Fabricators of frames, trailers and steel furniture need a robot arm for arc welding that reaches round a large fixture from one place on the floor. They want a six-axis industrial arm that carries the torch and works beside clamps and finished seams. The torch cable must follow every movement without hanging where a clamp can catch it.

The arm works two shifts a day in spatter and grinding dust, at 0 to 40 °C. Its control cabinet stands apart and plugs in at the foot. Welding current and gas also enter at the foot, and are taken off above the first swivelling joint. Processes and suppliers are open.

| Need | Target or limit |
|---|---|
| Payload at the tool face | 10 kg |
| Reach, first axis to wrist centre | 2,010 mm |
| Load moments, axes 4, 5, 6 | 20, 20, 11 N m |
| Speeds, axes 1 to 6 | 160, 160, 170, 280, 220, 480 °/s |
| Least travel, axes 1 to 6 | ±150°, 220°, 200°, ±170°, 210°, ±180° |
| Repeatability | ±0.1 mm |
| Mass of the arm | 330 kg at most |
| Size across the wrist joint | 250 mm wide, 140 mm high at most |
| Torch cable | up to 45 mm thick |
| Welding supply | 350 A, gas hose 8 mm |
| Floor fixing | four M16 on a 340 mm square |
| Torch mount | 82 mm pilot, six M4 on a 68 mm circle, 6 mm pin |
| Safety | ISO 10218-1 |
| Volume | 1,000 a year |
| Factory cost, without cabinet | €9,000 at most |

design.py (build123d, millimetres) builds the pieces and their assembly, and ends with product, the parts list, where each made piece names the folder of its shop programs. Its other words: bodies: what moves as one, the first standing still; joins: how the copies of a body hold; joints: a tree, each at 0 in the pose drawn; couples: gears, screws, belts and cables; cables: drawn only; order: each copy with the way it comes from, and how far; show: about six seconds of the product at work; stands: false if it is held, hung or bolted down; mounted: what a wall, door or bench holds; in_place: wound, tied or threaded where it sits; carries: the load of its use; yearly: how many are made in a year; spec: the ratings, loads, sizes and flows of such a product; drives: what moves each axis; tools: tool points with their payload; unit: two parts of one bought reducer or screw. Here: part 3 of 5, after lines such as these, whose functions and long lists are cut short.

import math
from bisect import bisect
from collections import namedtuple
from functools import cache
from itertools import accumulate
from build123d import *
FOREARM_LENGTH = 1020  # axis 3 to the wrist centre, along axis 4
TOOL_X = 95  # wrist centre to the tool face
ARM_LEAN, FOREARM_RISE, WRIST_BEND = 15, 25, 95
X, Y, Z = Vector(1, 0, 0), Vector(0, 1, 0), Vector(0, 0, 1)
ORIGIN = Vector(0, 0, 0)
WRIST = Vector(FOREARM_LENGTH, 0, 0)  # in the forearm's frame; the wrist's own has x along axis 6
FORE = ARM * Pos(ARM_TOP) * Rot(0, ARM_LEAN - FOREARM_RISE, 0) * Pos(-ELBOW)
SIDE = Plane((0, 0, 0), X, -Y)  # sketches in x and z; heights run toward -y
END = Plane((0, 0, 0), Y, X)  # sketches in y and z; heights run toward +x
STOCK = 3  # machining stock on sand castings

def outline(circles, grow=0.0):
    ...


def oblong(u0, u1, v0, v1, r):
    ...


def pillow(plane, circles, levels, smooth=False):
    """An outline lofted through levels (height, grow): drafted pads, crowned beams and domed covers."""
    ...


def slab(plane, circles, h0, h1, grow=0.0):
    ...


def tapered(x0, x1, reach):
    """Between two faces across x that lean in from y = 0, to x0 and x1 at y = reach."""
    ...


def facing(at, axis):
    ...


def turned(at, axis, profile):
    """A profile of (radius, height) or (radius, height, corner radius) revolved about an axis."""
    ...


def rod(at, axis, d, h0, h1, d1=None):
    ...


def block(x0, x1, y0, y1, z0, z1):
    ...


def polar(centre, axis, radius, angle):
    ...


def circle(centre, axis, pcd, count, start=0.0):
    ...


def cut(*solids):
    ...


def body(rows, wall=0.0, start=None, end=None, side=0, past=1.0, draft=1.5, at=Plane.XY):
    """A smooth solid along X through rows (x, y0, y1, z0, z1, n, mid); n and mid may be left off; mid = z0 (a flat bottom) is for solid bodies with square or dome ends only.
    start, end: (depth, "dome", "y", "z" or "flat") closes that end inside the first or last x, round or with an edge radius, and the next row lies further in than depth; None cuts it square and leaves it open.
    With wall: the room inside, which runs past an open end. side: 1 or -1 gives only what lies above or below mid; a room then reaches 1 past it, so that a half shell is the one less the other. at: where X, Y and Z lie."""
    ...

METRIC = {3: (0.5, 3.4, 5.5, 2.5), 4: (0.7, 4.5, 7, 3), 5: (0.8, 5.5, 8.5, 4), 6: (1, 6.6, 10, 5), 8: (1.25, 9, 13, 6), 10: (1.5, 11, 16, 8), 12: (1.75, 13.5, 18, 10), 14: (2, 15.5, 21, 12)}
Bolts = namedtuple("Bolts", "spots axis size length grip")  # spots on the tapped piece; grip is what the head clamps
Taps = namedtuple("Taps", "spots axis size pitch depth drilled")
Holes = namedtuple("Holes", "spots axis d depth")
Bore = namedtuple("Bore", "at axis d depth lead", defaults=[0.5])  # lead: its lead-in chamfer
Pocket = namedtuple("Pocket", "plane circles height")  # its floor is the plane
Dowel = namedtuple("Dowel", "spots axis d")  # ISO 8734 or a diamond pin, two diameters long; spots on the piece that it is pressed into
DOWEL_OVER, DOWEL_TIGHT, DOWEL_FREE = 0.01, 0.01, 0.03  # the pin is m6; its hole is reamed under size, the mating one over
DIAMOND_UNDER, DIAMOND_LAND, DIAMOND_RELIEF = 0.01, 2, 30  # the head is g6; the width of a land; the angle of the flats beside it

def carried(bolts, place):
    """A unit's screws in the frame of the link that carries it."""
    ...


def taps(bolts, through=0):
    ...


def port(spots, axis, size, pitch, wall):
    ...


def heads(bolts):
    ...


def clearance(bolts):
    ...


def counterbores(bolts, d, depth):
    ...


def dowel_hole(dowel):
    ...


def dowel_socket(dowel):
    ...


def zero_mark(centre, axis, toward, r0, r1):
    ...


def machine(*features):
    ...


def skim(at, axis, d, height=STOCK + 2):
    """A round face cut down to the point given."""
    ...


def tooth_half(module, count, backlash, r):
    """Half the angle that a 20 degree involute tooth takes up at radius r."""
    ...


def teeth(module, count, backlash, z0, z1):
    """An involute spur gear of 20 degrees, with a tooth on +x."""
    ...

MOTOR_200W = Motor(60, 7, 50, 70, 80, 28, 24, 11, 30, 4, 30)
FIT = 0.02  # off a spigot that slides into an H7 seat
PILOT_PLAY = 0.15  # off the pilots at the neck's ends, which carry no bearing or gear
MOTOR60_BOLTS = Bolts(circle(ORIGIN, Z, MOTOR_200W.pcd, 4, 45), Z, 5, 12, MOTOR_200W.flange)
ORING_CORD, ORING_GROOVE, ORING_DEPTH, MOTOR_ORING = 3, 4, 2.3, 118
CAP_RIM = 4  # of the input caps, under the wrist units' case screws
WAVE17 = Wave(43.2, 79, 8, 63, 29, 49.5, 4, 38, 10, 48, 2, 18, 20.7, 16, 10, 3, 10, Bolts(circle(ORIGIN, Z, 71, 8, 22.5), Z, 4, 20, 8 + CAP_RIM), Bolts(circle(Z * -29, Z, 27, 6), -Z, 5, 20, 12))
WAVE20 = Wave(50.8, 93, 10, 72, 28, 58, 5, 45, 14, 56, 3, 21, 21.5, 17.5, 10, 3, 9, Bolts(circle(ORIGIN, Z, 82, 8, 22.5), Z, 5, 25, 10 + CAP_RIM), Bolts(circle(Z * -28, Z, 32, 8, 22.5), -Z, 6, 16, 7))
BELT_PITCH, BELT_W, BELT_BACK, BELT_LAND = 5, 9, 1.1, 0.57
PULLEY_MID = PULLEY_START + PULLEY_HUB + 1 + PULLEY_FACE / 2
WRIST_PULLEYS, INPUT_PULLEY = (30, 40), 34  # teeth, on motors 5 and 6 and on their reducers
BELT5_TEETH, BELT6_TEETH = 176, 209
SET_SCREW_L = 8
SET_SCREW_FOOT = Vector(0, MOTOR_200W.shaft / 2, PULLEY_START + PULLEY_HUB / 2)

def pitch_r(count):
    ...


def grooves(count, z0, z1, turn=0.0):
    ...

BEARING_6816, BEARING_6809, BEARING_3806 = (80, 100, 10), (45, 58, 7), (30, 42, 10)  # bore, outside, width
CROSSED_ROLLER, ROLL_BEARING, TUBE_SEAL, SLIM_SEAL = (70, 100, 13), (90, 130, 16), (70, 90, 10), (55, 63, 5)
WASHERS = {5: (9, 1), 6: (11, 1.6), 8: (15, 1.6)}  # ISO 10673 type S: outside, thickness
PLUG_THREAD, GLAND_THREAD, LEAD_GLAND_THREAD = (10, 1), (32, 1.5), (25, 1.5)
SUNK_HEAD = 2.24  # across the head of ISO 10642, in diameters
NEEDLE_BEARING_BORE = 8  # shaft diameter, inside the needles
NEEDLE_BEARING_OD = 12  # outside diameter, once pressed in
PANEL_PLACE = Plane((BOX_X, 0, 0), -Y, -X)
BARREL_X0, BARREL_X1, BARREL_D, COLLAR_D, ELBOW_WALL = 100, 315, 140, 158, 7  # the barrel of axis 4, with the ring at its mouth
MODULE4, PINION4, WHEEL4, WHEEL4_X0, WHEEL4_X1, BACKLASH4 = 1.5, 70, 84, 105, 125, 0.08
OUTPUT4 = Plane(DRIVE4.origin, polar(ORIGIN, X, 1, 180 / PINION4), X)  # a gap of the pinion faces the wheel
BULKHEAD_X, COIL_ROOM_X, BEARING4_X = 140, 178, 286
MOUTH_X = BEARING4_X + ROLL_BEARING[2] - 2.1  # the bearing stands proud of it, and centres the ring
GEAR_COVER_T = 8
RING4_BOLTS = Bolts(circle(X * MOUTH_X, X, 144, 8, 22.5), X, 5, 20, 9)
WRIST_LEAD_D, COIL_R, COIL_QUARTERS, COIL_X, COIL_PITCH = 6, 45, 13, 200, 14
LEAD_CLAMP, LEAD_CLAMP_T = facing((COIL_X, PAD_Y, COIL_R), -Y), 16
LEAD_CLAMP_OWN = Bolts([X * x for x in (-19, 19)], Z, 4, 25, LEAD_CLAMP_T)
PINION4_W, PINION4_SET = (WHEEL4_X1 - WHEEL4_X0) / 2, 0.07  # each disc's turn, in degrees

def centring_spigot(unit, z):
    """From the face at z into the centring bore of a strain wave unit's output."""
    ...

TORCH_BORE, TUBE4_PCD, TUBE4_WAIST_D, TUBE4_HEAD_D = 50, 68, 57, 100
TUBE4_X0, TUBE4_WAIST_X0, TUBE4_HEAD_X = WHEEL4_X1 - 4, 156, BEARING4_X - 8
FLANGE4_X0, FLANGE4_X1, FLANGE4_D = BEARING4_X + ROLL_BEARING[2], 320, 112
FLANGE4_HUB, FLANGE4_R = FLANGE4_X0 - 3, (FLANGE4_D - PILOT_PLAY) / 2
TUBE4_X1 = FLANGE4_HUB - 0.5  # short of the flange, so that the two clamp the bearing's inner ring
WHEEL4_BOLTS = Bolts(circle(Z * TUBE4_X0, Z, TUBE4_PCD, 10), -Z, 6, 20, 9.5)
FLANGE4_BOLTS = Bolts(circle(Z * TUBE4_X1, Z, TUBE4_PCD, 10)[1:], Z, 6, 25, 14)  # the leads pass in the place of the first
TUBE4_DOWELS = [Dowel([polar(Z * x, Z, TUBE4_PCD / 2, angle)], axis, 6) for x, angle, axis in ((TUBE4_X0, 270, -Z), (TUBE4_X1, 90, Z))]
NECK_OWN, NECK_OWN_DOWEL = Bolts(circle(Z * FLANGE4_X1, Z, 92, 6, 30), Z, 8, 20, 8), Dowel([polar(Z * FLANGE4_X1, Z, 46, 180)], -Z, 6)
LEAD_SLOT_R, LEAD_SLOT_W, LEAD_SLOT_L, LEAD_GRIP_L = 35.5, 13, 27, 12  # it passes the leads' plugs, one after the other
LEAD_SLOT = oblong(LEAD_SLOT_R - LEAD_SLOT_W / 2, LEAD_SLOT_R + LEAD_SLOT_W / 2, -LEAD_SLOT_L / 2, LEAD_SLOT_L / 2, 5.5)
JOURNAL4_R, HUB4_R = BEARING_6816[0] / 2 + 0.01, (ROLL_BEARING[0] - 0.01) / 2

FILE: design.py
TUBE4_PROFILE = [(TORCH_BORE / 2, TUBE4_X0), (JOURNAL4_R - 0.52, TUBE4_X0), (JOURNAL4_R - 0.02, TUBE4_X0 + 0.5), (JOURNAL4_R - 0.02, BULKHEAD_X - 2), (JOURNAL4_R, BULKHEAD_X), (JOURNAL4_R, BULKHEAD_X + BEARING_6816[2]),
                 (JOURNAL4_R + 3, BULKHEAD_X + BEARING_6816[2]), (JOURNAL4_R + 3, TUBE4_WAIST_X0), (TUBE4_WAIST_D / 2, TUBE4_WAIST_X0), (TUBE4_WAIST_D / 2, TUBE4_HEAD_X), (TUBE4_HEAD_D / 2, TUBE4_HEAD_X),
                 (TUBE4_HEAD_D / 2, BEARING4_X), (HUB4_R, BEARING4_X), (HUB4_R, TUBE4_X1 - 0.5), (HUB4_R - 0.5, TUBE4_X1), (TORCH_BORE / 2, TUBE4_X1)]
TUBE4_SLOT = Pocket(Plane.XY.offset(TUBE4_HEAD_X - 0.5), LEAD_SLOT, TUBE4_X1 - TUBE4_HEAD_X + 0.5)


def make_drive_tube():
    with BuildPart() as tube:
        add(turned(ORIGIN, Z, TUBE4_PROFILE))
        machine(TUBE4_SLOT, taps(WHEEL4_BOLTS), taps(FLANGE4_BOLTS), *map(dowel_hole, TUBE4_DOWELS))
    return tube.part


WHEEL4_END = BARREL_X0 - GEAR_COVER_T  # of its sleeve, on which the cover's seal runs
WHEEL4_SLEEVE = [(TORCH_BORE / 2 + 1, WHEEL4_END), (SLIM_SEAL[0] / 2 - 0.6, WHEEL4_END), (SLIM_SEAL[0] / 2, WHEEL4_END + 1.5), (SLIM_SEAL[0] / 2, WHEEL4_X0), (TORCH_BORE / 2, WHEEL4_X0), (TORCH_BORE / 2, WHEEL4_END + 1)]
WHEEL4_SEAT = Bore(Z * WHEEL4_X1, Z, BEARING_6816[0], WHEEL4_X1 - TUBE4_X0)
WHEEL4_COUNTERBORES = counterbores(WHEEL4_BOLTS, 11, TUBE4_X0 - WHEEL4_X0 - WHEEL4_BOLTS.grip)


def make_roll_wheel():
    with BuildPart() as wheel:
        add(teeth(MODULE4, WHEEL4, BACKLASH4, WHEEL4_X0, WHEEL4_X1))
        cut(rod(ORIGIN, Z, TORCH_BORE, WHEEL4_X0, WHEEL4_X1))
        add(turned(ORIGIN, Z, WHEEL4_SLEEVE))
        machine(WHEEL4_SEAT, clearance(WHEEL4_BOLTS), WHEEL4_COUNTERBORES, dowel_socket(TUBE4_DOWELS[0]))
    return wheel.part


FLANGE4_PROFILE = [(TORCH_BORE / 2, FLANGE4_HUB), (HUB4_R - 0.5, FLANGE4_HUB), (HUB4_R, FLANGE4_HUB + 0.5), (HUB4_R, FLANGE4_X0), (TUBE4_HEAD_D / 2 + 2, FLANGE4_X0), (TUBE4_HEAD_D / 2 + 2, FLANGE4_X0 + 0.5),
                   (FLANGE4_R, FLANGE4_X0 + 0.5), (FLANGE4_R, FLANGE4_X1 - 0.5), (FLANGE4_R - 0.5, FLANGE4_X1), (TORCH_BORE / 2, FLANGE4_X1)]
FLANGE4_SLOT = Pocket(Plane.XY.offset(FLANGE4_HUB - 0.5), LEAD_SLOT, FLANGE4_X1 - FLANGE4_HUB + 0.5)
FLANGE4_COUNTERBORES = counterbores(FLANGE4_BOLTS, 11, FLANGE4_X1 - TUBE4_X1 - FLANGE4_BOLTS.grip)
FLANGE4_TAPS = taps(NECK_OWN._replace(grip=NECK_OWN.grip + WASHERS[NECK_OWN.size][1]))
FLANGE4_SOCKETS = [dowel_socket(NECK_OWN_DOWEL), dowel_socket(TUBE4_DOWELS[1]._replace(spots=[p + Z * (FLANGE4_HUB - TUBE4_X1) for p in TUBE4_DOWELS[1].spots]))]


def make_roll_flange():
    with BuildPart() as flange:
        add(turned(ORIGIN, Z, FLANGE4_PROFILE))
        machine(FLANGE4_SLOT, clearance(FLANGE4_BOLTS), FLANGE4_COUNTERBORES, FLANGE4_TAPS, *FLANGE4_SOCKETS)
    return flange.part


RING4_GAP = 0.3  # short of the barrel, so that the ring clamps a bearing of the least width too
RING4_X0, RING4_BORE, RING4_SEAT_D = MOUTH_X + RING4_GAP, FLANGE4_D + 2, ROLL_BEARING[1] + 0.1
RING4_PROFILE = [(RING4_SEAT_D / 2 + 0.5, RING4_X0), (COLLAR_D / 2 - 0.5, RING4_X0), (COLLAR_D / 2, RING4_X0 + 0.5), (COLLAR_D / 2, BARREL_X1 - 1), (COLLAR_D / 2 - 1, BARREL_X1), (RING4_BORE / 2, BARREL_X1),
                 (RING4_BORE / 2, FLANGE4_X0), (RING4_SEAT_D / 2, FLANGE4_X0), (RING4_SEAT_D / 2, RING4_X0 + 0.5)]
RING4_OWN = RING4_BOLTS._replace(spots=[END.to_local_coords(p) for p in RING4_BOLTS.spots], axis=Z)
RING4_COUNTERBORES = counterbores(RING4_OWN, 9.5, BARREL_X1 - MOUTH_X - RING4_BOLTS.grip)
RING4_MARK = zero_mark(Z * BARREL_X1, Z, Y, BARREL_D / 2, COLLAR_D / 2 + 1)


def make_bearing_ring():
    with BuildPart() as ring4:
        add(turned(ORIGIN, Z, RING4_PROFILE))
        machine(clearance(RING4_OWN), RING4_COUNTERBORES, RING4_MARK)
    return ring4.part


LEAD_PITCH = WRIST_LEAD_D + 0.2  # of leads that lie side by side


def make_lead_clamp():
    with BuildPart() as clamp:
        add(slab(Plane.XY, oblong(-25, 25, -12, 12, 3), 0, LEAD_CLAMP_T))
        with GridLocations(LEAD_PITCH, LEAD_PITCH, 2, 2):
            Hole(WRIST_LEAD_D / 2)
        machine(clearance(LEAD_CLAMP_OWN))
    return clamp.part


def make_lead_grip():
    with BuildPart() as grip:
        add(slab(Plane.XY, LEAD_SLOT, 0, LEAD_GRIP_L, 0.3))
        with Locations(X * LEAD_SLOT_R), GridLocations(1, LEAD_PITCH, 1, 4):
            Hole(WRIST_LEAD_D / 2)
    return grip.part


# ---------------------------------------------------------------- neck
NECK_X0, NECK_X1, NECK_D, NECK_WALL, NECK_PAD_Y, NECK_BORE = 318, 490, 140, 6, 65, 50
NECK_PLATE, NECK_PLATE_T = oblong(346, 480, -42, 42, 16), 2
NECK_WINDOW = oblong(360, 466, -29, 29, 14)
NECK_BOLTS, NECK_DOWEL = carried(NECK_OWN, END), carried(NECK_OWN_DOWEL, END)
NECK_PLATE_SPOTS = [(x, z) for x in (362, 464) for z in (-35, 35)]
NECK_PLATE_BOLTS = [Bolts([Vector(x, side * NECK_PAD_Y, z) for x, z in NECK_PLATE_SPOTS], Y * side, 3, 8, NECK_PLATE_T) for side in (-1, 1)]
ROOT_X, ROOT_PILOT, ROOT_BORE = 503, 122, 58  # the forearm's root wall
ROOT_BOLTS = Bolts([polar(X * NECK_X1, X, 38, a + b) for a in (0, 180) for b in (-50, 0, 50)], X, 6, 25, ROOT_X - NECK_X1)
ROOT_DOWELS = [Dowel([polar(X * NECK_X1, X, r, a)], X, 6) for r, a in ((52, 0), (49, 180))]  # they locate the forearm, one way round; the spigot only leads it on
NECK_FRONT_T, NECK_FLAT_X = 14, 334
NECK_SEAT = Bore(X * NECK_X0, -X, FLANGE4_D, FLANGE4_X1 - NECK_X0)
# A liner turns with the neck, and keeps the torch cable from the wrist's leads. The forearm's root holds its collar in
LINER_D, LINER_COLLAR_D, LINER_COLLAR, LINER_X0 = 56, 64, 2.8, FLANGE4_X1 + 0.5
LINER_SEATS = [Bore(X * FLANGE4_X1, -X, LINER_D + 0.4, NECK_BOLTS.grip + 3), Bore(X * NECK_X1, X, LINER_D + 0.4, NECK_FRONT_T + 1, 0)]
COLLAR_SEAT = Bore(X * NECK_X1, X, LINER_COLLAR_D + 0.6, LINER_COLLAR + 0.2)
NECK_MARK = zero_mark(X * NECK_X0, -X, Z, NECK_D / 2 - 8, NECK_D / 2 + 1)
NECK_SPIGOT_D, NECK_SPIGOT_L = ROOT_PILOT - PILOT_PLAY, 3
KEY_HOLES = Holes([Vector(NECK_X1, p.Y, p.Z) for p in NECK_BOLTS.spots], X, 16, NECK_X1 - heads(NECK_BOLTS)[0].X)  # for the screws at the far end and their driver
# The wrist's leads enter beside the liner and leave over it, four abreast
LEAD_Z = 51
LEAD_WAY = oblong(-LEAD_SLOT_L / 2, LEAD_SLOT_L / 2, LEAD_Z - 7, LEAD_Z + 7, 6.5)
NECK_INLET = Pocket(Plane(X * (heads(NECK_BOLTS)[0].X + 3), Y, -X), oblong(NECK_BORE / 2 - 6, LEAD_SLOT_R + LEAD_SLOT_W / 2, -LEAD_SLOT_L / 2, LEAD_SLOT_L / 2, 5.5), NECK_BOLTS.grip + 3)
NECK_OUTLET = Pocket(END.offset(NECK_X1 - NECK_FRONT_T - 1), LEAD_WAY, NECK_FRONT_T + 1)


@cache
def neck_skin():
    with BuildPart() as skin:
        add(rod(ORIGIN, X, NECK_D, NECK_X0 - 10, NECK_X1 + 10) & tapered(NECK_X0 - STOCK, NECK_X1 + STOCK, 75))
        cut(*(slab(SIDE, NECK_PLATE, side * (NECK_PAD_Y + STOCK), side * 90, 8) for side in (-1, 1)))
        add(pillow(SIDE, NECK_PLATE, [(-NECK_PAD_Y - STOCK, 0), (0, 2), (NECK_PAD_Y + STOCK, 0)]))
    return skin.part


def neck_room():
    x0, x1, r = heads(NECK_BOLTS)[0].X + 2, NECK_X1 - NECK_FRONT_T, NECK_D / 2 - NECK_WALL
    with BuildPart() as room:
        add(turned(ORIGIN, X, [(0, NECK_X0 - 30), (NECK_BORE / 2, NECK_X0 - 30), (NECK_BORE / 2, x0), (r, x0, 5), (r, x1, 5), (NECK_BORE / 2, x1), (NECK_BORE / 2, NECK_X1 + 30), (0, NECK_X1 + 30)]))
        add(block(0, 600, 8 - NECK_PAD_Y, NECK_PAD_Y - 8, -80, 80), mode=Mode.INTERSECT)
        add(pillow(SIDE, NECK_WINDOW, [(-NECK_PAD_Y - 20, -1), (0, 1.5), (NECK_PAD_Y + 20, -1)]))
    return room.part


def make_neck():
    with BuildPart() as neck:
        add(neck_skin())
        cut(neck_room())
        cut(block(300, NECK_X0, -90, 90, -90, 90), turned(ORIGIN, X, [(0, NECK_X1), (NECK_SPIGOT_D / 2 - 0.5, NECK_X1), (NECK_SPIGOT_D / 2, NECK_X1 - 0.5), (NECK_SPIGOT_D / 2, NECK_X1 - NECK_SPIGOT_L), (90, NECK_X1 - NECK_SPIGOT_L), (90, 500), (0, 500)]))
        cut(*(block(NECK_FLAT_X, 500, min(side * NECK_PAD_Y, side * 80), max(side * NECK_PAD_Y, side * 80), -60, 60) for side in (-1, 1)))
        machine(NECK_SEAT, *LINER_SEATS, COLLAR_SEAT, KEY_HOLES, clearance(NECK_BOLTS), taps(ROOT_BOLTS, NECK_FRONT_T), *(taps(b) for b in NECK_PLATE_BOLTS))
        machine(*map(dowel_hole, (NECK_DOWEL, *ROOT_DOWELS)), NECK_MARK, NECK_INLET, NECK_OUTLET)
    return neck.part


LINER_COLLAR_X = NECK_X1 - COLLAR_SEAT.depth
LINER_PROFILE = [(TORCH_BORE / 2 + 1, LINER_X0), (LINER_D / 2 - 1, LINER_X0), (LINER_D / 2, LINER_X0 + 1), (LINER_D / 2, LINER_COLLAR_X), (LINER_COLLAR_D / 2, LINER_COLLAR_X), (LINER_COLLAR_D / 2, LINER_COLLAR_X + LINER_COLLAR),
                 (TORCH_BORE / 2 + 2, LINER_COLLAR_X + LINER_COLLAR), (TORCH_BORE / 2, LINER_COLLAR_X + LINER_COLLAR - 2), (TORCH_BORE / 2, LINER_X0 + 1)]


def make_liner():
    with BuildPart() as liner:
        add(turned(ORIGIN, Z, LINER_PROFILE))
    return liner.part


NECK_PLATE_HOLES = Holes([Vector(x, z, NECK_PLATE_T) for x, z in NECK_PLATE_SPOTS], Z, METRIC[3][1], NECK_PLATE_T)


def make_neck_plate():
    with BuildPart() as plate:
        add(slab(Plane.XY, NECK_PLATE, 0, NECK_PLATE_T))
        machine(NECK_PLATE_HOLES)
    return plate.part


# ---------------------------------------------------------------- forearm
BEAM_Y, COVER_Y, SEAT_Y, GAP_Y, TUNNEL_Y, TUNNEL_Z, FORE_WALL, COVER_WALL = 84, 109, 70, 60, 47, 39, 6, 3.5
CHEEK_R, FORK_X, GAP_X, ROOT_BLEND = 60, 718, 895, 6
BEAM = [(FOREARM_LENGTH, 0, CHEEK_R), (668, -196, 320), (574, 66, 52), (542, -8, 24), (700, -272, -280)]
ROOT_X0 = NECK_X1 - NECK_SPIGOT_L + 0.5
ROOT = [(ROOT_X0 - 6, -70, 70, -70, 70, 2, 0), (520, -71, 74, -73, 73, 2.3, 0), (560, -60, 78, -76, 76, 2.8, 0), (610, -32, 80, -78, 78, 3.5, 0), (660, -4, 80, -78, 78, 4, 0), (710, 24, 80, -76, 76, 4, 0)]
ALONG_FOREARM = Plane((0, 0, 0), X, -Y)
# Of the right and the left cover: the skin's levels, and how far the room lies in beyond the wall. The left one is fuller, to clear the flange of motor 6's pulley
COVER_LEVELS = [[(BEAM_Y - 2, 0.1), (COVER_Y - 14, -1.5), (COVER_Y - 5, -7), (COVER_Y, -18)], [(BEAM_Y - 2, 0.1), (COVER_Y - 14, -0.8), (COVER_Y - 5, -3.5), (COVER_Y, -12)]]
COVER_INSETS = [(0.5, 1.7, 6, 16), (0.5, 1, 2.8, 10)]
COVER_RIM = 8  # of the screws from the edge


def on_beam(x, upper):
    """The place of a cover screw at x, on the beam's upper or lower edge."""
    crossings = outline(BEAM, -COVER_RIM).intersect(Plane.YZ.offset(x)).vertices()
    return x, round((max if upper else min)(v.Y for v in crossings), 1)


COVER_SPOTS = [(FOREARM_LENGTH + CHEEK_R - COVER_RIM + 1, 0), *(on_beam(x, False) for x in (962, 850, 713, 595, 534)), *(on_beam(x, True) for x in (536, 632, 790, 940))]
COVER_BOLTS = [Bolts([Vector(x, side * BEAM_Y, z) for x, z in COVER_SPOTS], Y * side, 4, 12, 5) for side in (-1, 1)]

# Motor 5 drives the -y side and motor 6 the +y side
MOTOR_Z = 78
SPANS = [(count - (small + INPUT_PULLEY) / 2) * BELT_PITCH / 2 for count, small in zip((BELT5_TEETH, BELT6_TEETH), WRIST_PULLEYS)]
TWIST_TURN = math.degrees(math.asin(MOTOR_Z / SPANS[1])) - 180 / WRIST_PULLEYS[1]  # of the teeth of motor 6's pulley against its keyway, so that they meet the belt's
MOTOR_XS = [FOREARM_LENGTH - math.sqrt(span**2 - MOTOR_Z**2) for span in SPANS]
MOTOR5, MOTOR6 = (Plane((x, side * SEAT_Y, MOTOR_Z), -X, Y * -side) for x, side in zip(MOTOR_XS, (-1, 1)))
# The two reducers seat so that their hubs end at the same height; each belt passes between two pairs of case screws.
WRIST_WAVES, HUB_END_Y = (WAVE20, WAVE17), 89
DRIVE5, DRIVE6 = (Plane(WRIST + Y * side * (HUB_END_Y - unit.end), Vector(x, 0, MOTOR_Z) - WRIST, Y * side) for unit, x, side in zip(WRIST_WAVES, MOTOR_XS, (-1, 1)))
# Eight M5 in 11 mm of thread hold reducer 5 with 157 N m at the least preload (4 kN, friction 0.12), against its peak of 82; eight M4 hold reducer 6 with 85 against 44.
CASE5_BOLTS, CASE6_BOLTS = carried(WAVE20.case, DRIVE5), carried(WAVE17.case, DRIVE6)
PLATE_T, WRIST_TRAVEL = 5, (8, 3)  # how far a motor slides from its place, to slacken and to tighten its belt
WRIST_PLATE_SLOTS = [(-14, -39), (20, -39), (46, 0)]  # forward and up from the motor's shaft
WRIST_PLATE = [(-24, -38, 7), (26, -38, 7), (49, 0, 7), (23, 23, 8), (-23, 23, 8)]
WRIST_PLATE_BOLTS = [Bolts([motor.origin + Vector(x, 0, z) for x, z in WRIST_PLATE_SLOTS], -motor.z_dir, 4, 12, PLATE_T) for motor in (MOTOR5, MOTOR6)]
WRIST_SLOTS = [[(x - WRIST_TRAVEL[0], z, METRIC[4][1] / 2), (x + WRIST_TRAVEL[1], z, METRIC[4][1] / 2)] for x, z in WRIST_PLATE_SLOTS]
WRIST_PLATE_ROOM = [(x + (WRIST_TRAVEL[0] if x > 0 else -WRIST_TRAVEL[1]), z, r + 1.5) for x, z, r in WRIST_PLATE]
WRIST_PLATE_SEATS = [Pocket(Plane(motor.origin, X, -motor.z_dir), [(x, z * side, r) for x, z, r in WRIST_PLATE_ROOM[::side]], BEAM_Y - SEAT_Y) for motor, side in ((MOTOR5, 1), (MOTOR6, -1))]
MOTOR_ROOM_Y, MOTOR_WINDOW = TUNNEL_Y + FORE_WALL, oblong(-31 - WRIST_TRAVEL[1], 31 + WRIST_TRAVEL[0], -32, 32, 9)
MOTOR_WINDOWS = [Pocket(Plane(motor.origin, X, -motor.z_dir).offset(MOTOR_ROOM_Y - 1 - SEAT_Y), MOTOR_WINDOW, SEAT_Y - MOTOR_ROOM_Y + 1) for motor in (MOTOR5, MOTOR6)]
# Each motor's flying leads meet the harness at a plug block under the side cover. They come to it through a passage behind the motor.
LEAD_PASSAGE = [(-54, -18, 6), (-26, -18, 6), (-26, 6, 6), (-42, 6, 6), (-54, -6, 6)]
WRIST_JUNCTIONS, WRIST_JUNCTION_SIZE = [facing(motor.origin + Vector(-46, 0, -48), -motor.z_dir) for motor in (MOTOR5, MOTOR6)], (16, 40, 20)
WRIST_JUNCTION_OWN = Bolts([Y * y for y in (-15, 15)], Z, 3, 10, 4)
WRIST_JUNCTION_BOLTS = [carried(WRIST_JUNCTION_OWN, plane) for plane in WRIST_JUNCTIONS]
WRIST_JUNCTION_SEATS = [Pocket(plane, oblong(-10, 10, -24, 24, 8.5), STOCK + 2) for plane in WRIST_JUNCTIONS]
CHEEK_FACES = [skim(drive.origin, drive.z_dir, unit.flange_d + 1, BEAM_Y - abs(drive.origin.Y)) for drive, unit in zip((DRIVE5, DRIVE6), WRIST_WAVES)]
CHEEK_SEATS = [Bore(drive.origin, drive.z_dir, unit.pilot, abs(drive.origin.Y) - GAP_Y) for drive, unit in zip((DRIVE5, DRIVE6), WRIST_WAVES)]
# The train of axis 6: a spur gear on axis 5, an idler, and a crown wheel on the flange
MODULE6, SUN, IDLER, CROWN, GEAR6_W, TEETH6_W, IDLER_HUB_D, BACKLASH6 = 1.5, 39, 18, 50, 10, 7.2, 21, 0.04
# With the wrist on its reducers, the idler's eccentric pin closes the spur mesh, and the shim then the crown wheel's. Each is set to 0.02 of play at its tightest place: 4 arc minutes at the flange.
PIN_THROW, MESH_SET, CROWN_PLAY = 0.2, 0.08, 0.02
IDLER_X = MODULE6 * (SUN + IDLER) / 2 - MESH_SET
# With the wrist bent down 95 degrees, a screwdriver reaches the pin's slot through this plugged hole in the cheek
ACCESS_PLUG_L = 8
PIN_ACCESS = port([polar(DRIVE6.origin, Y, IDLER_X, WRIST_BEND)], Y, 6, METRIC[6][0], CHEEK_SEATS[1].depth)
ROOT_SEAT = Bore(X * ROOT_X0, -X, ROOT_PILOT, NECK_X1 - ROOT_X0)
ROOT_HOLES = Holes(ROOT_BOLTS.spots, -X, METRIC[6][1], ROOT_BOLTS.grip)
ROOT_FACES = [skim((ROOT_X, y, 0), X, 80, 6) for y in (-9, 9)]  # the seats of the root screws

LEAD_HOLE = Pocket(Plane(X * (NECK_X1 + 54), -Y, -X), LEAD_WAY, 54)  # to the motors' room
CHEEK_MARK = Holes([WRIST + Vector(CHEEK_R + 2, -BEAM_Y)], -Y, 6, BEAM_Y - GAP_Y + 1)  # the zero mark of axis 5, a flute over the cheek's tip
FOREARM_TAPS = [*(taps(b) for b in COVER_BOLTS + WRIST_PLATE_BOLTS + WRIST_JUNCTION_BOLTS), *(taps(b, seat.depth) for b, seat in zip((CASE5_BOLTS, CASE6_BOLTS), CHEEK_SEATS))]


@cache
def forearm_skin():
    with BuildPart() as skin:
        add(pillow(SIDE, BEAM, [(-BEAM_Y - STOCK, 0), (0, 2.5), (BEAM_Y + STOCK, 0)]))
        add(body(ROOT, at=ALONG_FOREARM) & tapered(ROOT_X0 - STOCK, 800, 90))
        fillet(skin.edges(Select.NEW), ROOT_BLEND)
    return skin.part


def belt_room(side):
    with BuildPart() as room:
        add(slab(SIDE, BEAM, -side * (SEAT_Y + STOCK), -side * (BEAM_Y + 25), -FORE_WALL))
        cut(*(rod((x, 0, z), Y, 12, -150, 150) for x, z in COVER_SPOTS))
        cut(rod(CHEEK_SEATS[side > 0].at, Y * side, CHEEK_FACES[side > 0].d - 2, -10, STOCK))
        add(slab(SIDE, [(760, 36, 18), (868, 12, 14), (868, 60, 14), (760, 82, 18)], -side * (TUNNEL_Y + FORE_WALL), -side * BEAM_Y))
    return room.part


@cache
def forearm_rooms():
    """The gap between the beams, the tunnel for the torch cable, the motors' room and the belt rooms."""
    with BuildPart() as rooms:
        add(slab(Plane.XY, oblong(FORK_X, 950, -TUNNEL_Y, TUNNEL_Y, TUNNEL_Y - 12), -100, 150))
        add(slab(Plane.XY, oblong(GAP_X, 1110, -GAP_Y, GAP_Y, 22), -100, 150))
        add(slab(END, oblong(-TUNNEL_Y + 0.5, TUNNEL_Y - 0.5, -41, TUNNEL_Z, 20), ROOT_X + STOCK, 800))
        add(slab(Plane.XY, oblong(526, 800, -TUNNEL_Y + 1, TUNNEL_Y - 1, TUNNEL_Y - 3), -100, 0))
        add(rod(ORIGIN, X, ROOT_BORE, ROOT_X0 - 35, ROOT_X + 5))
        add(slab(SIDE, [(546, TUNNEL_Z + FORE_WALL + 8, 8), (FORK_X - 15, TUNNEL_Z + FORE_WALL + 8, 8), (FORK_X - 15, 105, 8), (582, 103, 8), (558, 82, 20)], -TUNNEL_Y - FORE_WALL, TUNNEL_Y + FORE_WALL))
        for x, side in zip(MOTOR_XS, (-1, 1)):
            add(slab(SIDE, [(x + u, MOTOR_Z + v, r) for u, v, r in MOTOR_WINDOW], -side * 40, -side * BEAM_Y, -STOCK))
            add(slab(SIDE, [(x + u, MOTOR_Z + v, r) for u, v, r in LEAD_PASSAGE], -side * 40, -side * BEAM_Y))
            add(belt_room(side))
    return rooms.part


def make_forearm():
    with BuildPart() as forearm:
        add(forearm_skin())
        cut(forearm_rooms())
        cut(block(470, ROOT_X0, -90, 90, -90, 90), block(500, 1100, BEAM_Y, 100, -80, 140), block(500, 1100, -100, -BEAM_Y, -80, 140))
        machine(*WRIST_PLATE_SEATS, *WRIST_JUNCTION_SEATS, *CHEEK_FACES, ROOT_FACES[0])
        machine(ROOT_FACES[1], *MOTOR_WINDOWS, *CHEEK_SEATS, ROOT_SEAT, ROOT_HOLES, *FOREARM_TAPS)
        machine(LEAD_HOLE, PIN_ACCESS, *map(dowel_socket, ROOT_DOWELS), CHEEK_MARK)
    return forearm.part


def cover_skin(side):
    return pillow(SIDE, BEAM, [(-side * h, grow) for h, grow in COVER_LEVELS[side > 0]], smooth=True)


def cover_room(side):
    with BuildPart() as room:
        add(pillow(SIDE, BEAM, [(-side * h, -COVER_WALL - inset) for h, inset in zip((BEAM_Y - 3, COVER_Y - 15, COVER_Y - 7.5, COVER_Y - COVER_WALL), COVER_INSETS[side > 0])], smooth=True))
        cut(*(rod((x, 0, z), Y * side, 12, BEAM_Y - 4, COVER_Y, 13) for x, z in COVER_SPOTS))
    return room.part


def make_forearm_cover(side):
    bolts = COVER_BOLTS[side > 0]
    with BuildPart() as cover:
        add(cover_skin(side))
        cut(cover_room(side), block(500, 1100, -BEAM_Y, BEAM_Y, -80, 140))
        machine(counterbores(bolts, 8, COVER_Y - BEAM_Y - bolts.grip), clearance(bolts))
    return cover.part


def make_right_cover():
    return make_forearm_cover(-1)


def make_left_cover():
    return make_forearm_cover(1)


PLATE_TAPS = taps(MOTOR60_BOLTS._replace(spots=[p + Z * PLATE_T for p in MOTOR60_BOLTS.spots]), PLATE_T)
PLATE_PILOT = Holes([Z * PLATE_T], Z, MOTOR_200W.pilot + 0.2, PLATE_T)


def make_wrist_motor_plate():
    with BuildPart() as plate:
        add(slab(Plane.XY, WRIST_PLATE, 0, PLATE_T))
        cut(*(slab(Plane.XY, slot, 0, PLATE_T) for slot in WRIST_SLOTS))
        machine(PLATE_PILOT, PLATE_TAPS)
    return plate.part


# A wave generator bears no belt. A cap closes each wrist reducer, and carries a double row bearing inside the pulley, right under the belt;
# the pulley's stub drives the generator by a key. The caps are drawn in their reducers' frames
CAP_BORE, CAP_SHOULDER_D, CAP_NOSE_D = 23, 33, BEARING_3806[0] - 2 * FIT  # the inner ring stands still: it slides on, with retaining compound


def cap_profile(unit):
    head, pcd, top = METRIC[unit.case.size][2], 2 * unit.case.spots[0].length, unit.end + BEARING_3806[2]
    rim, web, seat, nose, floor = (pcd + head + 0.5) / 2, (pcd - head - 2.5) / 2, unit.spigot_d / 2, CAP_NOSE_D / 2, unit.flange + unit.spigot + 0.5
    return [(CAP_BORE / 2, top), (nose - 0.5, top), (nose, top - 0.5), (nose, unit.end), (CAP_SHOULDER_D / 2, unit.end), (CAP_SHOULDER_D / 2, unit.end - 1), (web, unit.end - 1), (web, unit.flange + CAP_RIM),
            (rim, unit.flange + CAP_RIM), (rim, unit.flange), (seat + 0.4, unit.flange), (seat, unit.flange + 0.4), (seat, floor), (CAP_BORE / 2, floor)]


def make_input_cap(unit):
    with BuildPart() as cap:
        add(turned(ORIGIN, Z, cap_profile(unit)))
        machine(clearance(unit.case))
    return cap.part


def make_bend_cap():
    return make_input_cap(WAVE20)


def make_twist_cap():
    return make_input_cap(WAVE17)


# The pulley's origin is on its shoulder, against the generator's hub. The motor's pulley guides the belt, so this one has no flanges.
INPUT_W, INPUT_WEB, STUB_R, STUB_L, STUB_SHOULDER_D = 14, 3, (WAVE20.bore - FIT) / 2, 20.5, 18
# The aluminium pulley outgrows its bearing when warm, so the outer ring slides into the bare seat and is bonded there with retaining compound for 150 C
INPUT_R, INPUT_SEAT_D, INPUT_RELIEF_D = pitch_r(INPUT_PULLEY) - BELT_LAND, BEARING_3806[1] + FIT, 37
INPUT_PROFILE = [(0, -STUB_L), (STUB_R - 0.5, -STUB_L), (STUB_R, 0.5 - STUB_L), (STUB_R, 0), (INPUT_R, 0), (INPUT_R, INPUT_W), (0, INPUT_W)]
INPUT_RECESS = [(STUB_SHOULDER_D / 2, 0), (INPUT_SEAT_D / 2 + 0.5, 0), (INPUT_SEAT_D / 2, 0.5), (INPUT_SEAT_D / 2, BEARING_3806[2]), (INPUT_RELIEF_D / 2, BEARING_3806[2]), (INPUT_RELIEF_D / 2, INPUT_W - INPUT_WEB),
                (STUB_SHOULDER_D / 2, INPUT_W - INPUT_WEB)]
KEY_W, KEY_L, KEY_SUNK, KEY_Z = WAVE20.key, 16, 1.8, -11  # DIN 6885 A
KEY_PLACE = Plane((STUB_R - KEY_SUNK, 0, KEY_Z), Z, X)
STUB_KEYWAY = Pocket(KEY_PLACE, [(side * (KEY_L - KEY_W) / 2, 0, KEY_W / 2) for side in (-1, 1)], KEY_W)
INPUT_WASHER = (4.3, 15, 1.5)
STUB_BOLTS = [Bolts([Z * -STUB_L], -Z, 4, 10, unit.hub - STUB_L + INPUT_WASHER[2]) for unit in WRIST_WAVES]


def make_input_pulley():
    with BuildPart() as pulley:
        add(turned(ORIGIN, Z, INPUT_PROFILE))
        cut(turned(ORIGIN, Z, INPUT_RECESS), *grooves(INPUT_PULLEY, 0, INPUT_W))
        machine(STUB_KEYWAY, taps(STUB_BOLTS[1]))
    return pulley.part


def make_key():
    with BuildPart() as key:
        with BuildSketch():
            SlotOverall(KEY_L, KEY_W)
        extrude(amount=KEY_W)
    return key.part


# ---------------------------------------------------------------- wrist
WRIST_W, WRIST_FACE, TRUNNION_R, CHANNEL, BLOCK_X = 116, 82, 44, 52, 46
CHANNEL_END, FLOOR6_X = 45, 53  # the wall between the cable's channel and the gear room
WRIST_END = WRIST_FACE - 0.15  # short of a bearing of the least width too, so that the retainer's ears spring down and clamp it
WRIST5, WRIST6 = (facing(Y * drive.origin.Y, drive.z_dir) for drive in (DRIVE5, DRIVE6))
OUTPUT5_Y, OUTPUT6_Y = DRIVE5.origin.Y + WAVE20.reach, DRIVE6.origin.Y - WAVE17.reach
GEAR6_Y = OUTPUT6_Y - GEAR6_W
CROWN_PITCH_X = IDLER_X + MODULE6 * IDLER / 2
CROWN_TIP, CROWN_ROOT, CROWN_R0, CROWN_R1 = CROWN_PITCH_X - 1.2, CROWN_PITCH_X + 1.9, 36.5, 42
CROWN_FOOT, CROWN_ROOT_W = CROWN_PITCH_X + 1.4, 1.1  # where the flank ends; the gap's width at its root
BEARING6_X = WRIST_FACE - CROSSED_ROLLER[2]
TOOL_BORE, TOOL_D = 50, 82
RETAINER_T, RETAINER_RING_D, RETAINER_X, RETAINER_BORE = 6, 102, 92, 88
RETAINER_BOLTS = Bolts([Vector(WRIST_END, y, z) for y in (-48, 48) for z in (-48, 48)], X, 5, 16, RETAINER_T + WRIST_FACE - WRIST_END)
# Eight M6 hold the wrist on reducer 5 with 138 N m at the least preload (9 kN, friction 0.12).
OUTPUT5_BOLTS, OUTPUT6_BOLTS = carried(WAVE20.output, WRIST5), carried(WAVE17.output, WRIST6)
PIN_AT, PIN_HEAD_D, PIN_TIP_D, PIN_SLOT = Vector(IDLER_X, CHANNEL / 2 + 3, -PIN_THROW), 10, 6, (1.5, 2)
PIN_Z0, PIN_Z1, PIN_L = (y - PIN_AT.Y for y in (GEAR6_Y - 0.5, OUTPUT6_Y + 0.5, WRIST_W / 2))  # its journal, and its length
PIN_LOCK_AT, PIN_LOCK_L = Vector(IDLER_X, 51.5, PIN_AT.Z + PIN_HEAD_D / 2), 8  # the tip of its M5 set screw
EAR_R, EAR_HOLLOW = 8, (79, 21, -20)  # the retainer is a ring with four ears; a hollow between them: radius, angle, size
RETAINER_EDGE = [(*tuple(polar(ORIGIN, Z, r, 90 * k + a))[:2], size) for k in range(4)
                 for r, a, size in ((0, 0, WRIST_W / 2), (EAR_HOLLOW[0], 45 - EAR_HOLLOW[1], EAR_HOLLOW[2]), (48 * math.sqrt(2), 45, EAR_R), (EAR_HOLLOW[0], 45 + EAR_HOLLOW[1], EAR_HOLLOW[2]))]

# the wrist's seats and rooms
NOSE_ROOM = Bore(Y * -WRIST_W / 2, -Y, WAVE20.pilot + 2, WRIST_W / 2 + OUTPUT5_Y)
SUN_ROOM = Bore(Y * WRIST_W / 2, Y, WAVE17.pilot + 0.4, WRIST_W / 2 - GEAR6_Y + 0.5)
# The wrist's second trunnion is the spur gear's hub. Its bearing is pressed in flush with the channel, before the idler. Reducer 5 locates the wrist; the hub slides to its place, where retaining compound holds it.
SUPPORT_SEAT = Bore(Y * (GEAR6_Y - 0.5), Y, BEARING_6809[1] - 0.02, GEAR6_Y + 0.5 - CHANNEL / 2)
SUN_ORING, SUN_GROOVE_D, SUN_GROOVE_W, SUN_GROOVE_Y = (WAVE17.pilot, 2), 66.4, 2.7, 52  # it runs on reducer 6, and keeps the gears' grease in
SUN_GROOVE = Bore(Y * (SUN_GROOVE_Y + SUN_GROOVE_W), Y, SUN_GROOVE_D, SUN_GROOVE_W, 0)
PIN_HOLES = [Holes([PIN_AT + Y * PIN_L], Y, PIN_HEAD_D, PIN_L - PIN_Z1 + 1), Holes([PIN_AT + Y * PIN_L], Y, PIN_TIP_D, PIN_L + 4)]
PIN_LOCK_WAY, PIN_LOCK_TAP = Holes([PIN_LOCK_AT + Z * 45], Z, 5.5, 34), Taps([PIN_LOCK_AT + Z * 11], Z, 5, METRIC[5][0], 13, 14.5)
WRIST_PORTS = [port([Vector(0, 42, TRUNNION_R + 2)], Z, *PLUG_THREAD, 17), port([Vector(60, 0, WRIST_W / 2 + 1)], Z, *PLUG_THREAD, 14)]  # grease in at the spur gear, out at the crown wheel
WRIST_MARK = zero_mark(Y * -WRIST_W / 2, -Y, X, CHEEK_R - 3, WRIST_FACE - 10)
OUTPUT5_RECESS = skim(Y * (OUTPUT5_Y + OUTPUT5_BOLTS.grip), Y, 45, 1 - OUTPUT5_Y - OUTPUT5_BOLTS.grip - CHANNEL / 2)
BEARING6_SEAT = Bore(X * WRIST_END, X, CROSSED_ROLLER[1], WRIST_END - BEARING6_X)
CROWN_ROOM = Bore(X * BEARING6_X, X, 92, BEARING6_X - FLOOR6_X, 0)
SEAL6_SEAT = Bore(X * FLOOR6_X, X, SLIM_SEAL[1], SLIM_SEAL[2])
CABLE_WAY = Bore(X * (FLOOR6_X - SLIM_SEAL[2]), X, SLIM_SEAL[0] + 1, 5, 0)
IDLER_ROOM = Pocket(facing(X * (IDLER_X - 16), X), oblong(GEAR6_Y - 0.5, OUTPUT6_Y + 0.5, -19, 19, 5.2), BEARING6_X - IDLER_X + 16)


@cache
def wrist_skin():
    half = WRIST_W / 2 + 2
    with BuildPart() as skin:
        add(pillow(SIDE, [(0, 0, TRUNNION_R), (60, -40, 10), (60, 40, 10)], [(-half, 0), (0, 1.7), (half, 0)]))
        add(pillow(SIDE, [(BLOCK_X + 14, -44, 13), (WRIST_FACE, -53, 4), (WRIST_FACE, 53, 4), (BLOCK_X + 14, 44, 13)], [(-half, -0.6), (0, 1), (half, -0.6)]))
    return skin.part


def wrist_channel():
    with BuildPart() as channel:
        add(slab(Plane.XY, oblong(-70, CHANNEL_END, -CHANNEL / 2, CHANNEL / 2, 4), -80, 80))
        add(turned(ORIGIN, X, [(0, 30), (TOOL_BORE / 2 - 2, 30), (TOOL_BORE / 2 - 2, FLOOR6_X + STOCK), (43, FLOOR6_X + STOCK), (43, WRIST_FACE + 25), (0, WRIST_FACE + 25)]))
    return channel.part


def make_wrist():
    with BuildPart() as wrist:
        add(wrist_skin())
        cut(wrist_channel())
        cut(block(WRIST_END, 100, -70, 70, -70, 70), block(-70, 100, WRIST_W / 2, 70, -70, 70), block(-70, 100, -70, -WRIST_W / 2, -70, 70))
        machine(NOSE_ROOM, SUN_ROOM, SUPPORT_SEAT, BEARING6_SEAT, CROWN_ROOM, SEAL6_SEAT, CABLE_WAY, IDLER_ROOM)
        add(turned(Y * OUTPUT5_Y, -Y, centring_spigot(WAVE20, 0)))
        machine(PIN_HOLES[0], SUN_GROOVE, OUTPUT5_RECESS, clearance(OUTPUT5_BOLTS), taps(RETAINER_BOLTS), WRIST_MARK)
        machine(PIN_HOLES[1], PIN_LOCK_WAY, PIN_LOCK_TAP, *WRIST_PORTS)
    return wrist.part


def make_idler_pin():
    tip, head = (PIN_TIP_D - FIT / 2) / 2, (PIN_HEAD_D - FIT / 2) / 2
    with BuildPart() as pin:
        add(turned(ORIGIN, Z, [(0, 0), (tip - 0.4, 0), (tip, 0.4), (tip, PIN_Z0), (0, PIN_Z0)]))
        add([rod(Y * -PIN_THROW, Z, NEEDLE_BEARING_BORE + 0.01, PIN_Z0, PIN_Z1), rod(ORIGIN, Z, 2 * head, PIN_Z1, PIN_L)])
        cut(block(-PIN_HEAD_D, PIN_HEAD_D, -PIN_SLOT[0] / 2, PIN_SLOT[0] / 2, PIN_L - PIN_SLOT[1], PIN_L))
    return pin.part


# The spur gear is drawn in the frame of reducer 6.
SUN_Z0, SUN_JOURNAL_R, SUN_SHOULDER_D, SUN_SHOULDER = -WAVE17.reach - TEETH6_W, BEARING_6809[0] / 2 - FIT, 49, -WAVE17.reach - GEAR6_W - 1
SUN_END = SUN_SHOULDER - BEARING_6809[2]
SUN_HUB = [(0, SUN_END), (SUN_JOURNAL_R - 0.5, SUN_END), (SUN_JOURNAL_R, SUN_END + 0.5), (SUN_JOURNAL_R, SUN_SHOULDER), (SUN_SHOULDER_D / 2, SUN_SHOULDER), (SUN_SHOULDER_D / 2, SUN_Z0), (0, SUN_Z0)]
SUN_COUNTERBORES = counterbores(WAVE17.output, 9.5, -WAVE17.reach - SUN_END - WAVE17.output.grip)


def make_spur_gear():
    with BuildPart() as gear:
        add(teeth(MODULE6, SUN, BACKLASH6, SUN_Z0, -WAVE17.reach))
        add([turned(ORIGIN, Z, SUN_HUB), turned(ORIGIN, Z, centring_spigot(WAVE17, -WAVE17.reach))])
        machine(clearance(WAVE17.output), SUN_COUNTERBORES)
    return gear.part


def make_idler():
    with BuildPart() as idler:
        add(teeth(MODULE6, IDLER, BACKLASH6, GEAR6_W - TEETH6_W, GEAR6_W))
        add(rod(ORIGIN, Z, IDLER_HUB_D, 0, GEAR6_W))
        machine(Bore(Z * GEAR6_W, Z, NEEDLE_BEARING_OD, GEAR6_W))
    return idler.part


# Crown wheel, flange and retainer are drawn along z as they lie along axis 6.
SHIM_BORE, SHIM_D, SHIM_T = 70.4, 80, 0.5  # its thickness is chosen to set the crown wheel's backlash
CROWN_SHOULDER, CROWN_BACK, CROWN_WEB = BEARING6_X - SHIM_T, BEARING6_X + 3, CROWN_ROOT + 0.6
SLEEVE_R, SLEEVE_END, HUB6_R = SLIM_SEAL[0] / 2, CHANNEL_END + 1.5, (CROSSED_ROLLER[0] - 0.01) / 2  # the seal's track; the spigots in the bearing
FLANGE_HUB = CROWN_BACK + 0.5
CROWN_BOLTS = Bolts(circle(Z * CROWN_BACK, Z, 61, 6), Z, 4, 25, 18)
FLANGE_DOWEL = Dowel([polar(Z * FLANGE_HUB, Z, 30, 30)], -Z, 4)
CROWN_SOCKET = dowel_socket(FLANGE_DOWEL._replace(spots=[p + Z * (CROWN_BACK - FLANGE_HUB) for p in FLANGE_DOWEL.spots]))
CROWN_COUNTERBORES = counterbores(CROWN_BOLTS, 7.5, TOOL_X - CROWN_BACK - CROWN_BOLTS.grip)
CROWN_PROFILE = [(TOOL_BORE / 2, SLEEVE_END), (SLEEVE_R - 1, SLEEVE_END), (SLEEVE_R, SLEEVE_END + 1.5), (SLEEVE_R, CROWN_TIP), (SLEEVE_R + 0.5, CROWN_TIP), (SLEEVE_R + 0.5, CROWN_WEB), (CROWN_R0, CROWN_WEB),
                 (CROWN_R0, CROWN_TIP), (CROWN_R1, CROWN_TIP), (CROWN_R1, CROWN_SHOULDER - 2), (SHIM_D / 2, CROWN_SHOULDER - 2), (SHIM_D / 2, CROWN_SHOULDER), (HUB6_R, CROWN_SHOULDER), (HUB6_R, CROWN_BACK - 0.5),
                 (HUB6_R - 0.5, CROWN_BACK), (TOOL_BORE / 2, CROWN_BACK)]


def make_shim():
    with BuildPart() as shim:
        with BuildSketch():
            Circle(SHIM_D / 2)
            Circle(SHIM_BORE / 2, mode=Mode.SUBTRACT)
        extrude(amount=SHIM_T)
    return shim.part


def crown_gap(x, z):
    """Half the width of the tooth gap on +x: as far as the idler's flank reaches while the two roll on each other."""
    height, half = z - IDLER_X, 0
    reach = math.sqrt((CROWN_ROOT - IDLER_X) ** 2 - height**2)
    for _ in range(2):
        r = math.hypot(x, half)
        touches = (reach * k / 100 for k in range(-100, 101))
        angle = max(math.asin(y / r) - (math.atan2(y, height) - tooth_half(MODULE6, IDLER, BACKLASH6, math.hypot(y, height))) * IDLER / CROWN for y in touches)
        half = x * math.tan(angle) + CROWN_PLAY / 2
    return half


def crown_section(x):
    top, edges = CROWN_TIP - 0.1, []
    flank = [(crown_gap(x, z), z) for z in (top + (CROWN_FOOT - top) * k / 6 for k in range(7))]
    for side in (-1, 1):
        edges += [Edge.make_spline([Vector(x, side * y, z) for y, z in flank], parameters=list(range(7))), Edge.make_line((x, side * flank[-1][0], CROWN_FOOT), (x, side * CROWN_ROOT_W / 2, CROWN_ROOT))]
    return Wire([*edges, *(Edge.make_line((x, -y, z), (x, y, z)) for y, z in (flank[0], (CROWN_ROOT_W / 2, CROWN_ROOT)))])


def make_crown_wheel():
    gap = Solid.make_loft([crown_section(CROWN_R0 - 0.2 + (CROWN_R1 - CROWN_R0 + 0.3) * k / 4) for k in range(5)])
    with BuildPart() as wheel:
        add(turned(ORIGIN, Z, CROWN_PROFILE))
        with PolarLocations(0, CROWN, 180 / CROWN):
            add(gap, mode=Mode.SUBTRACT)
        machine(taps(CROWN_BOLTS), CROWN_SOCKET)
    return wheel.part


# The torch mount's face: an h7 pilot, six M4 and a 6 H7 pin hole
TOOL_PCD = 68
TOOL_TAPS = taps(Bolts(circle(Z * TOOL_X, Z, TOOL_PCD, 6, 30), Z, 4, 7, 0))
TOOL_PIN = Holes([polar(Z * TOOL_X, Z, TOOL_PCD / 2, 15)], Z, 6, 6)
FLANGE_MARK = zero_mark(Z * TOOL_X, Z, Y, TOOL_D / 2 - 2.5, TOOL_D / 2 + 1)
FLANGE_PROFILE = [(TOOL_BORE / 2, FLANGE_HUB), (HUB6_R - 0.5, FLANGE_HUB), (HUB6_R, FLANGE_HUB + 0.5), (HUB6_R, WRIST_FACE), (TOOL_D / 2, WRIST_FACE), (TOOL_D / 2, TOOL_X - 0.5),
                  (TOOL_D / 2 - 0.5, TOOL_X), (TOOL_BORE / 2 + 1, TOOL_X), (TOOL_BORE / 2, TOOL_X - 1)]


def make_tool_flange():
    with BuildPart() as flange:
        add(turned(ORIGIN, Z, FLANGE_PROFILE))
        machine(clearance(CROWN_BOLTS), CROWN_COUNTERBORES, TOOL_TAPS, TOOL_PIN, dowel_hole(FLANGE_DOWEL), FLANGE_MARK)
    return flange.part


RETAINER_HOLES = Holes([Vector(p.Y, p.Z, p.X) for p in heads(RETAINER_BOLTS)], Z, METRIC[5][1], RETAINER_T)
RETAINER_SINKS = [Bore(p, Z, RETAINER_HOLES.d, RETAINER_T, (SUNK_HEAD * RETAINER_BOLTS.size - RETAINER_HOLES.d) / 2) for p in RETAINER_HOLES.spots]
RETAINER_LIP = Bore(Z * RETAINER_X, Z, TOOL_D + 1, RETAINER_X - WRIST_FACE)
RETAINER_RELIEF = Bore(Z * WRIST_FACE, -Z, RETAINER_BORE, 1.5, 0)
RETAINER_MARK = zero_mark(Z * RETAINER_X, Z, Y, TOOL_D / 2 - 1, RETAINER_RING_D / 2 + 1)


def make_retainer():
    with BuildPart() as retainer:
        add(slab(Plane.XY, RETAINER_EDGE, WRIST_FACE, WRIST_FACE + RETAINER_T))
        add(rod(ORIGIN, Z, RETAINER_RING_D, WRIST_FACE, RETAINER_X))
        machine(RETAINER_LIP, RETAINER_RELIEF, *RETAINER_SINKS, RETAINER_MARK)
    return retainer.part


def make_round(d, length):
    with BuildPart() as piece:
        add(turned(ORIGIN, Z, [(0, 0), (d / 2 - 0.4, 0), (d / 2, 0.4), (d / 2, length - 0.4), (d / 2 - 0.4, length), (0, length)]))
    return piece.part


def make_diamond_pin(d):
    """The shank stands on z = 0. The head is relieved along x, and its lands lie on y."""
    shank, head = (d + DOWEL_OVER) / 2, (d - DIAMOND_UNDER) / 2
    tip = math.sqrt(head**2 - (DIAMOND_LAND / 2) ** 2) + DIAMOND_LAND / 2 / math.tan(math.radians(DIAMOND_RELIEF))
    waist = tip * math.tan(math.radians(DIAMOND_RELIEF))
    with BuildPart() as pin:
        add(turned(ORIGIN, Z, [(0, d), (head, d), (head, 2 * d - 2), (head - 1, 2 * d), (0, 2 * d)]))
        with BuildSketch(Plane.XY.offset(d)):
            Polygon((waist, 0), (0, tip), (-waist, 0), (0, -tip), align=None)
        extrude(amount=d, mode=Mode.INTERSECT)
        add(turned(ORIGIN, Z, [(0, 0), (shank - 0.4, 0), (shank, 0.4), (shank, d), (0, d)]))
    return pin.part


# ---------------------------------------------------------------- places
def at(frame, plane):
    return frame * plane.location


def outward(motor):
    """The frame of a motor's pulley."""
    return Plane(motor.origin, motor.x_dir, -motor.z_dir)


def belt_place(drive):
    return drive.offset(SEAT_Y + PULLEY_MID - BELT_W / 2 - abs(drive.origin.Y))


def pinion_place(way):
    return at(FORE, OUTPUT4) * Rot(0, 0, way * PINION4_SET)


def oring_place(frame, plane, floor, way):
    return at(frame, plane.offset(floor + way * (ORING_DEPTH - ORING_CORD / 2)))


PANEL_AT = PANEL_PLACE.location
PULLEYS, INPUTS = [at(FORE, outward(motor)) for motor in (MOTOR5, MOTOR6)], [at(FORE, drive.offset(unit.end)) for drive, unit in zip((DRIVE5, DRIVE6), WRIST_WAVES)]
SET_SCREW_AT, ALONG4 = facing(SET_SCREW_FOOT + Y * SET_SCREW_L, Y), at(FORE, END)
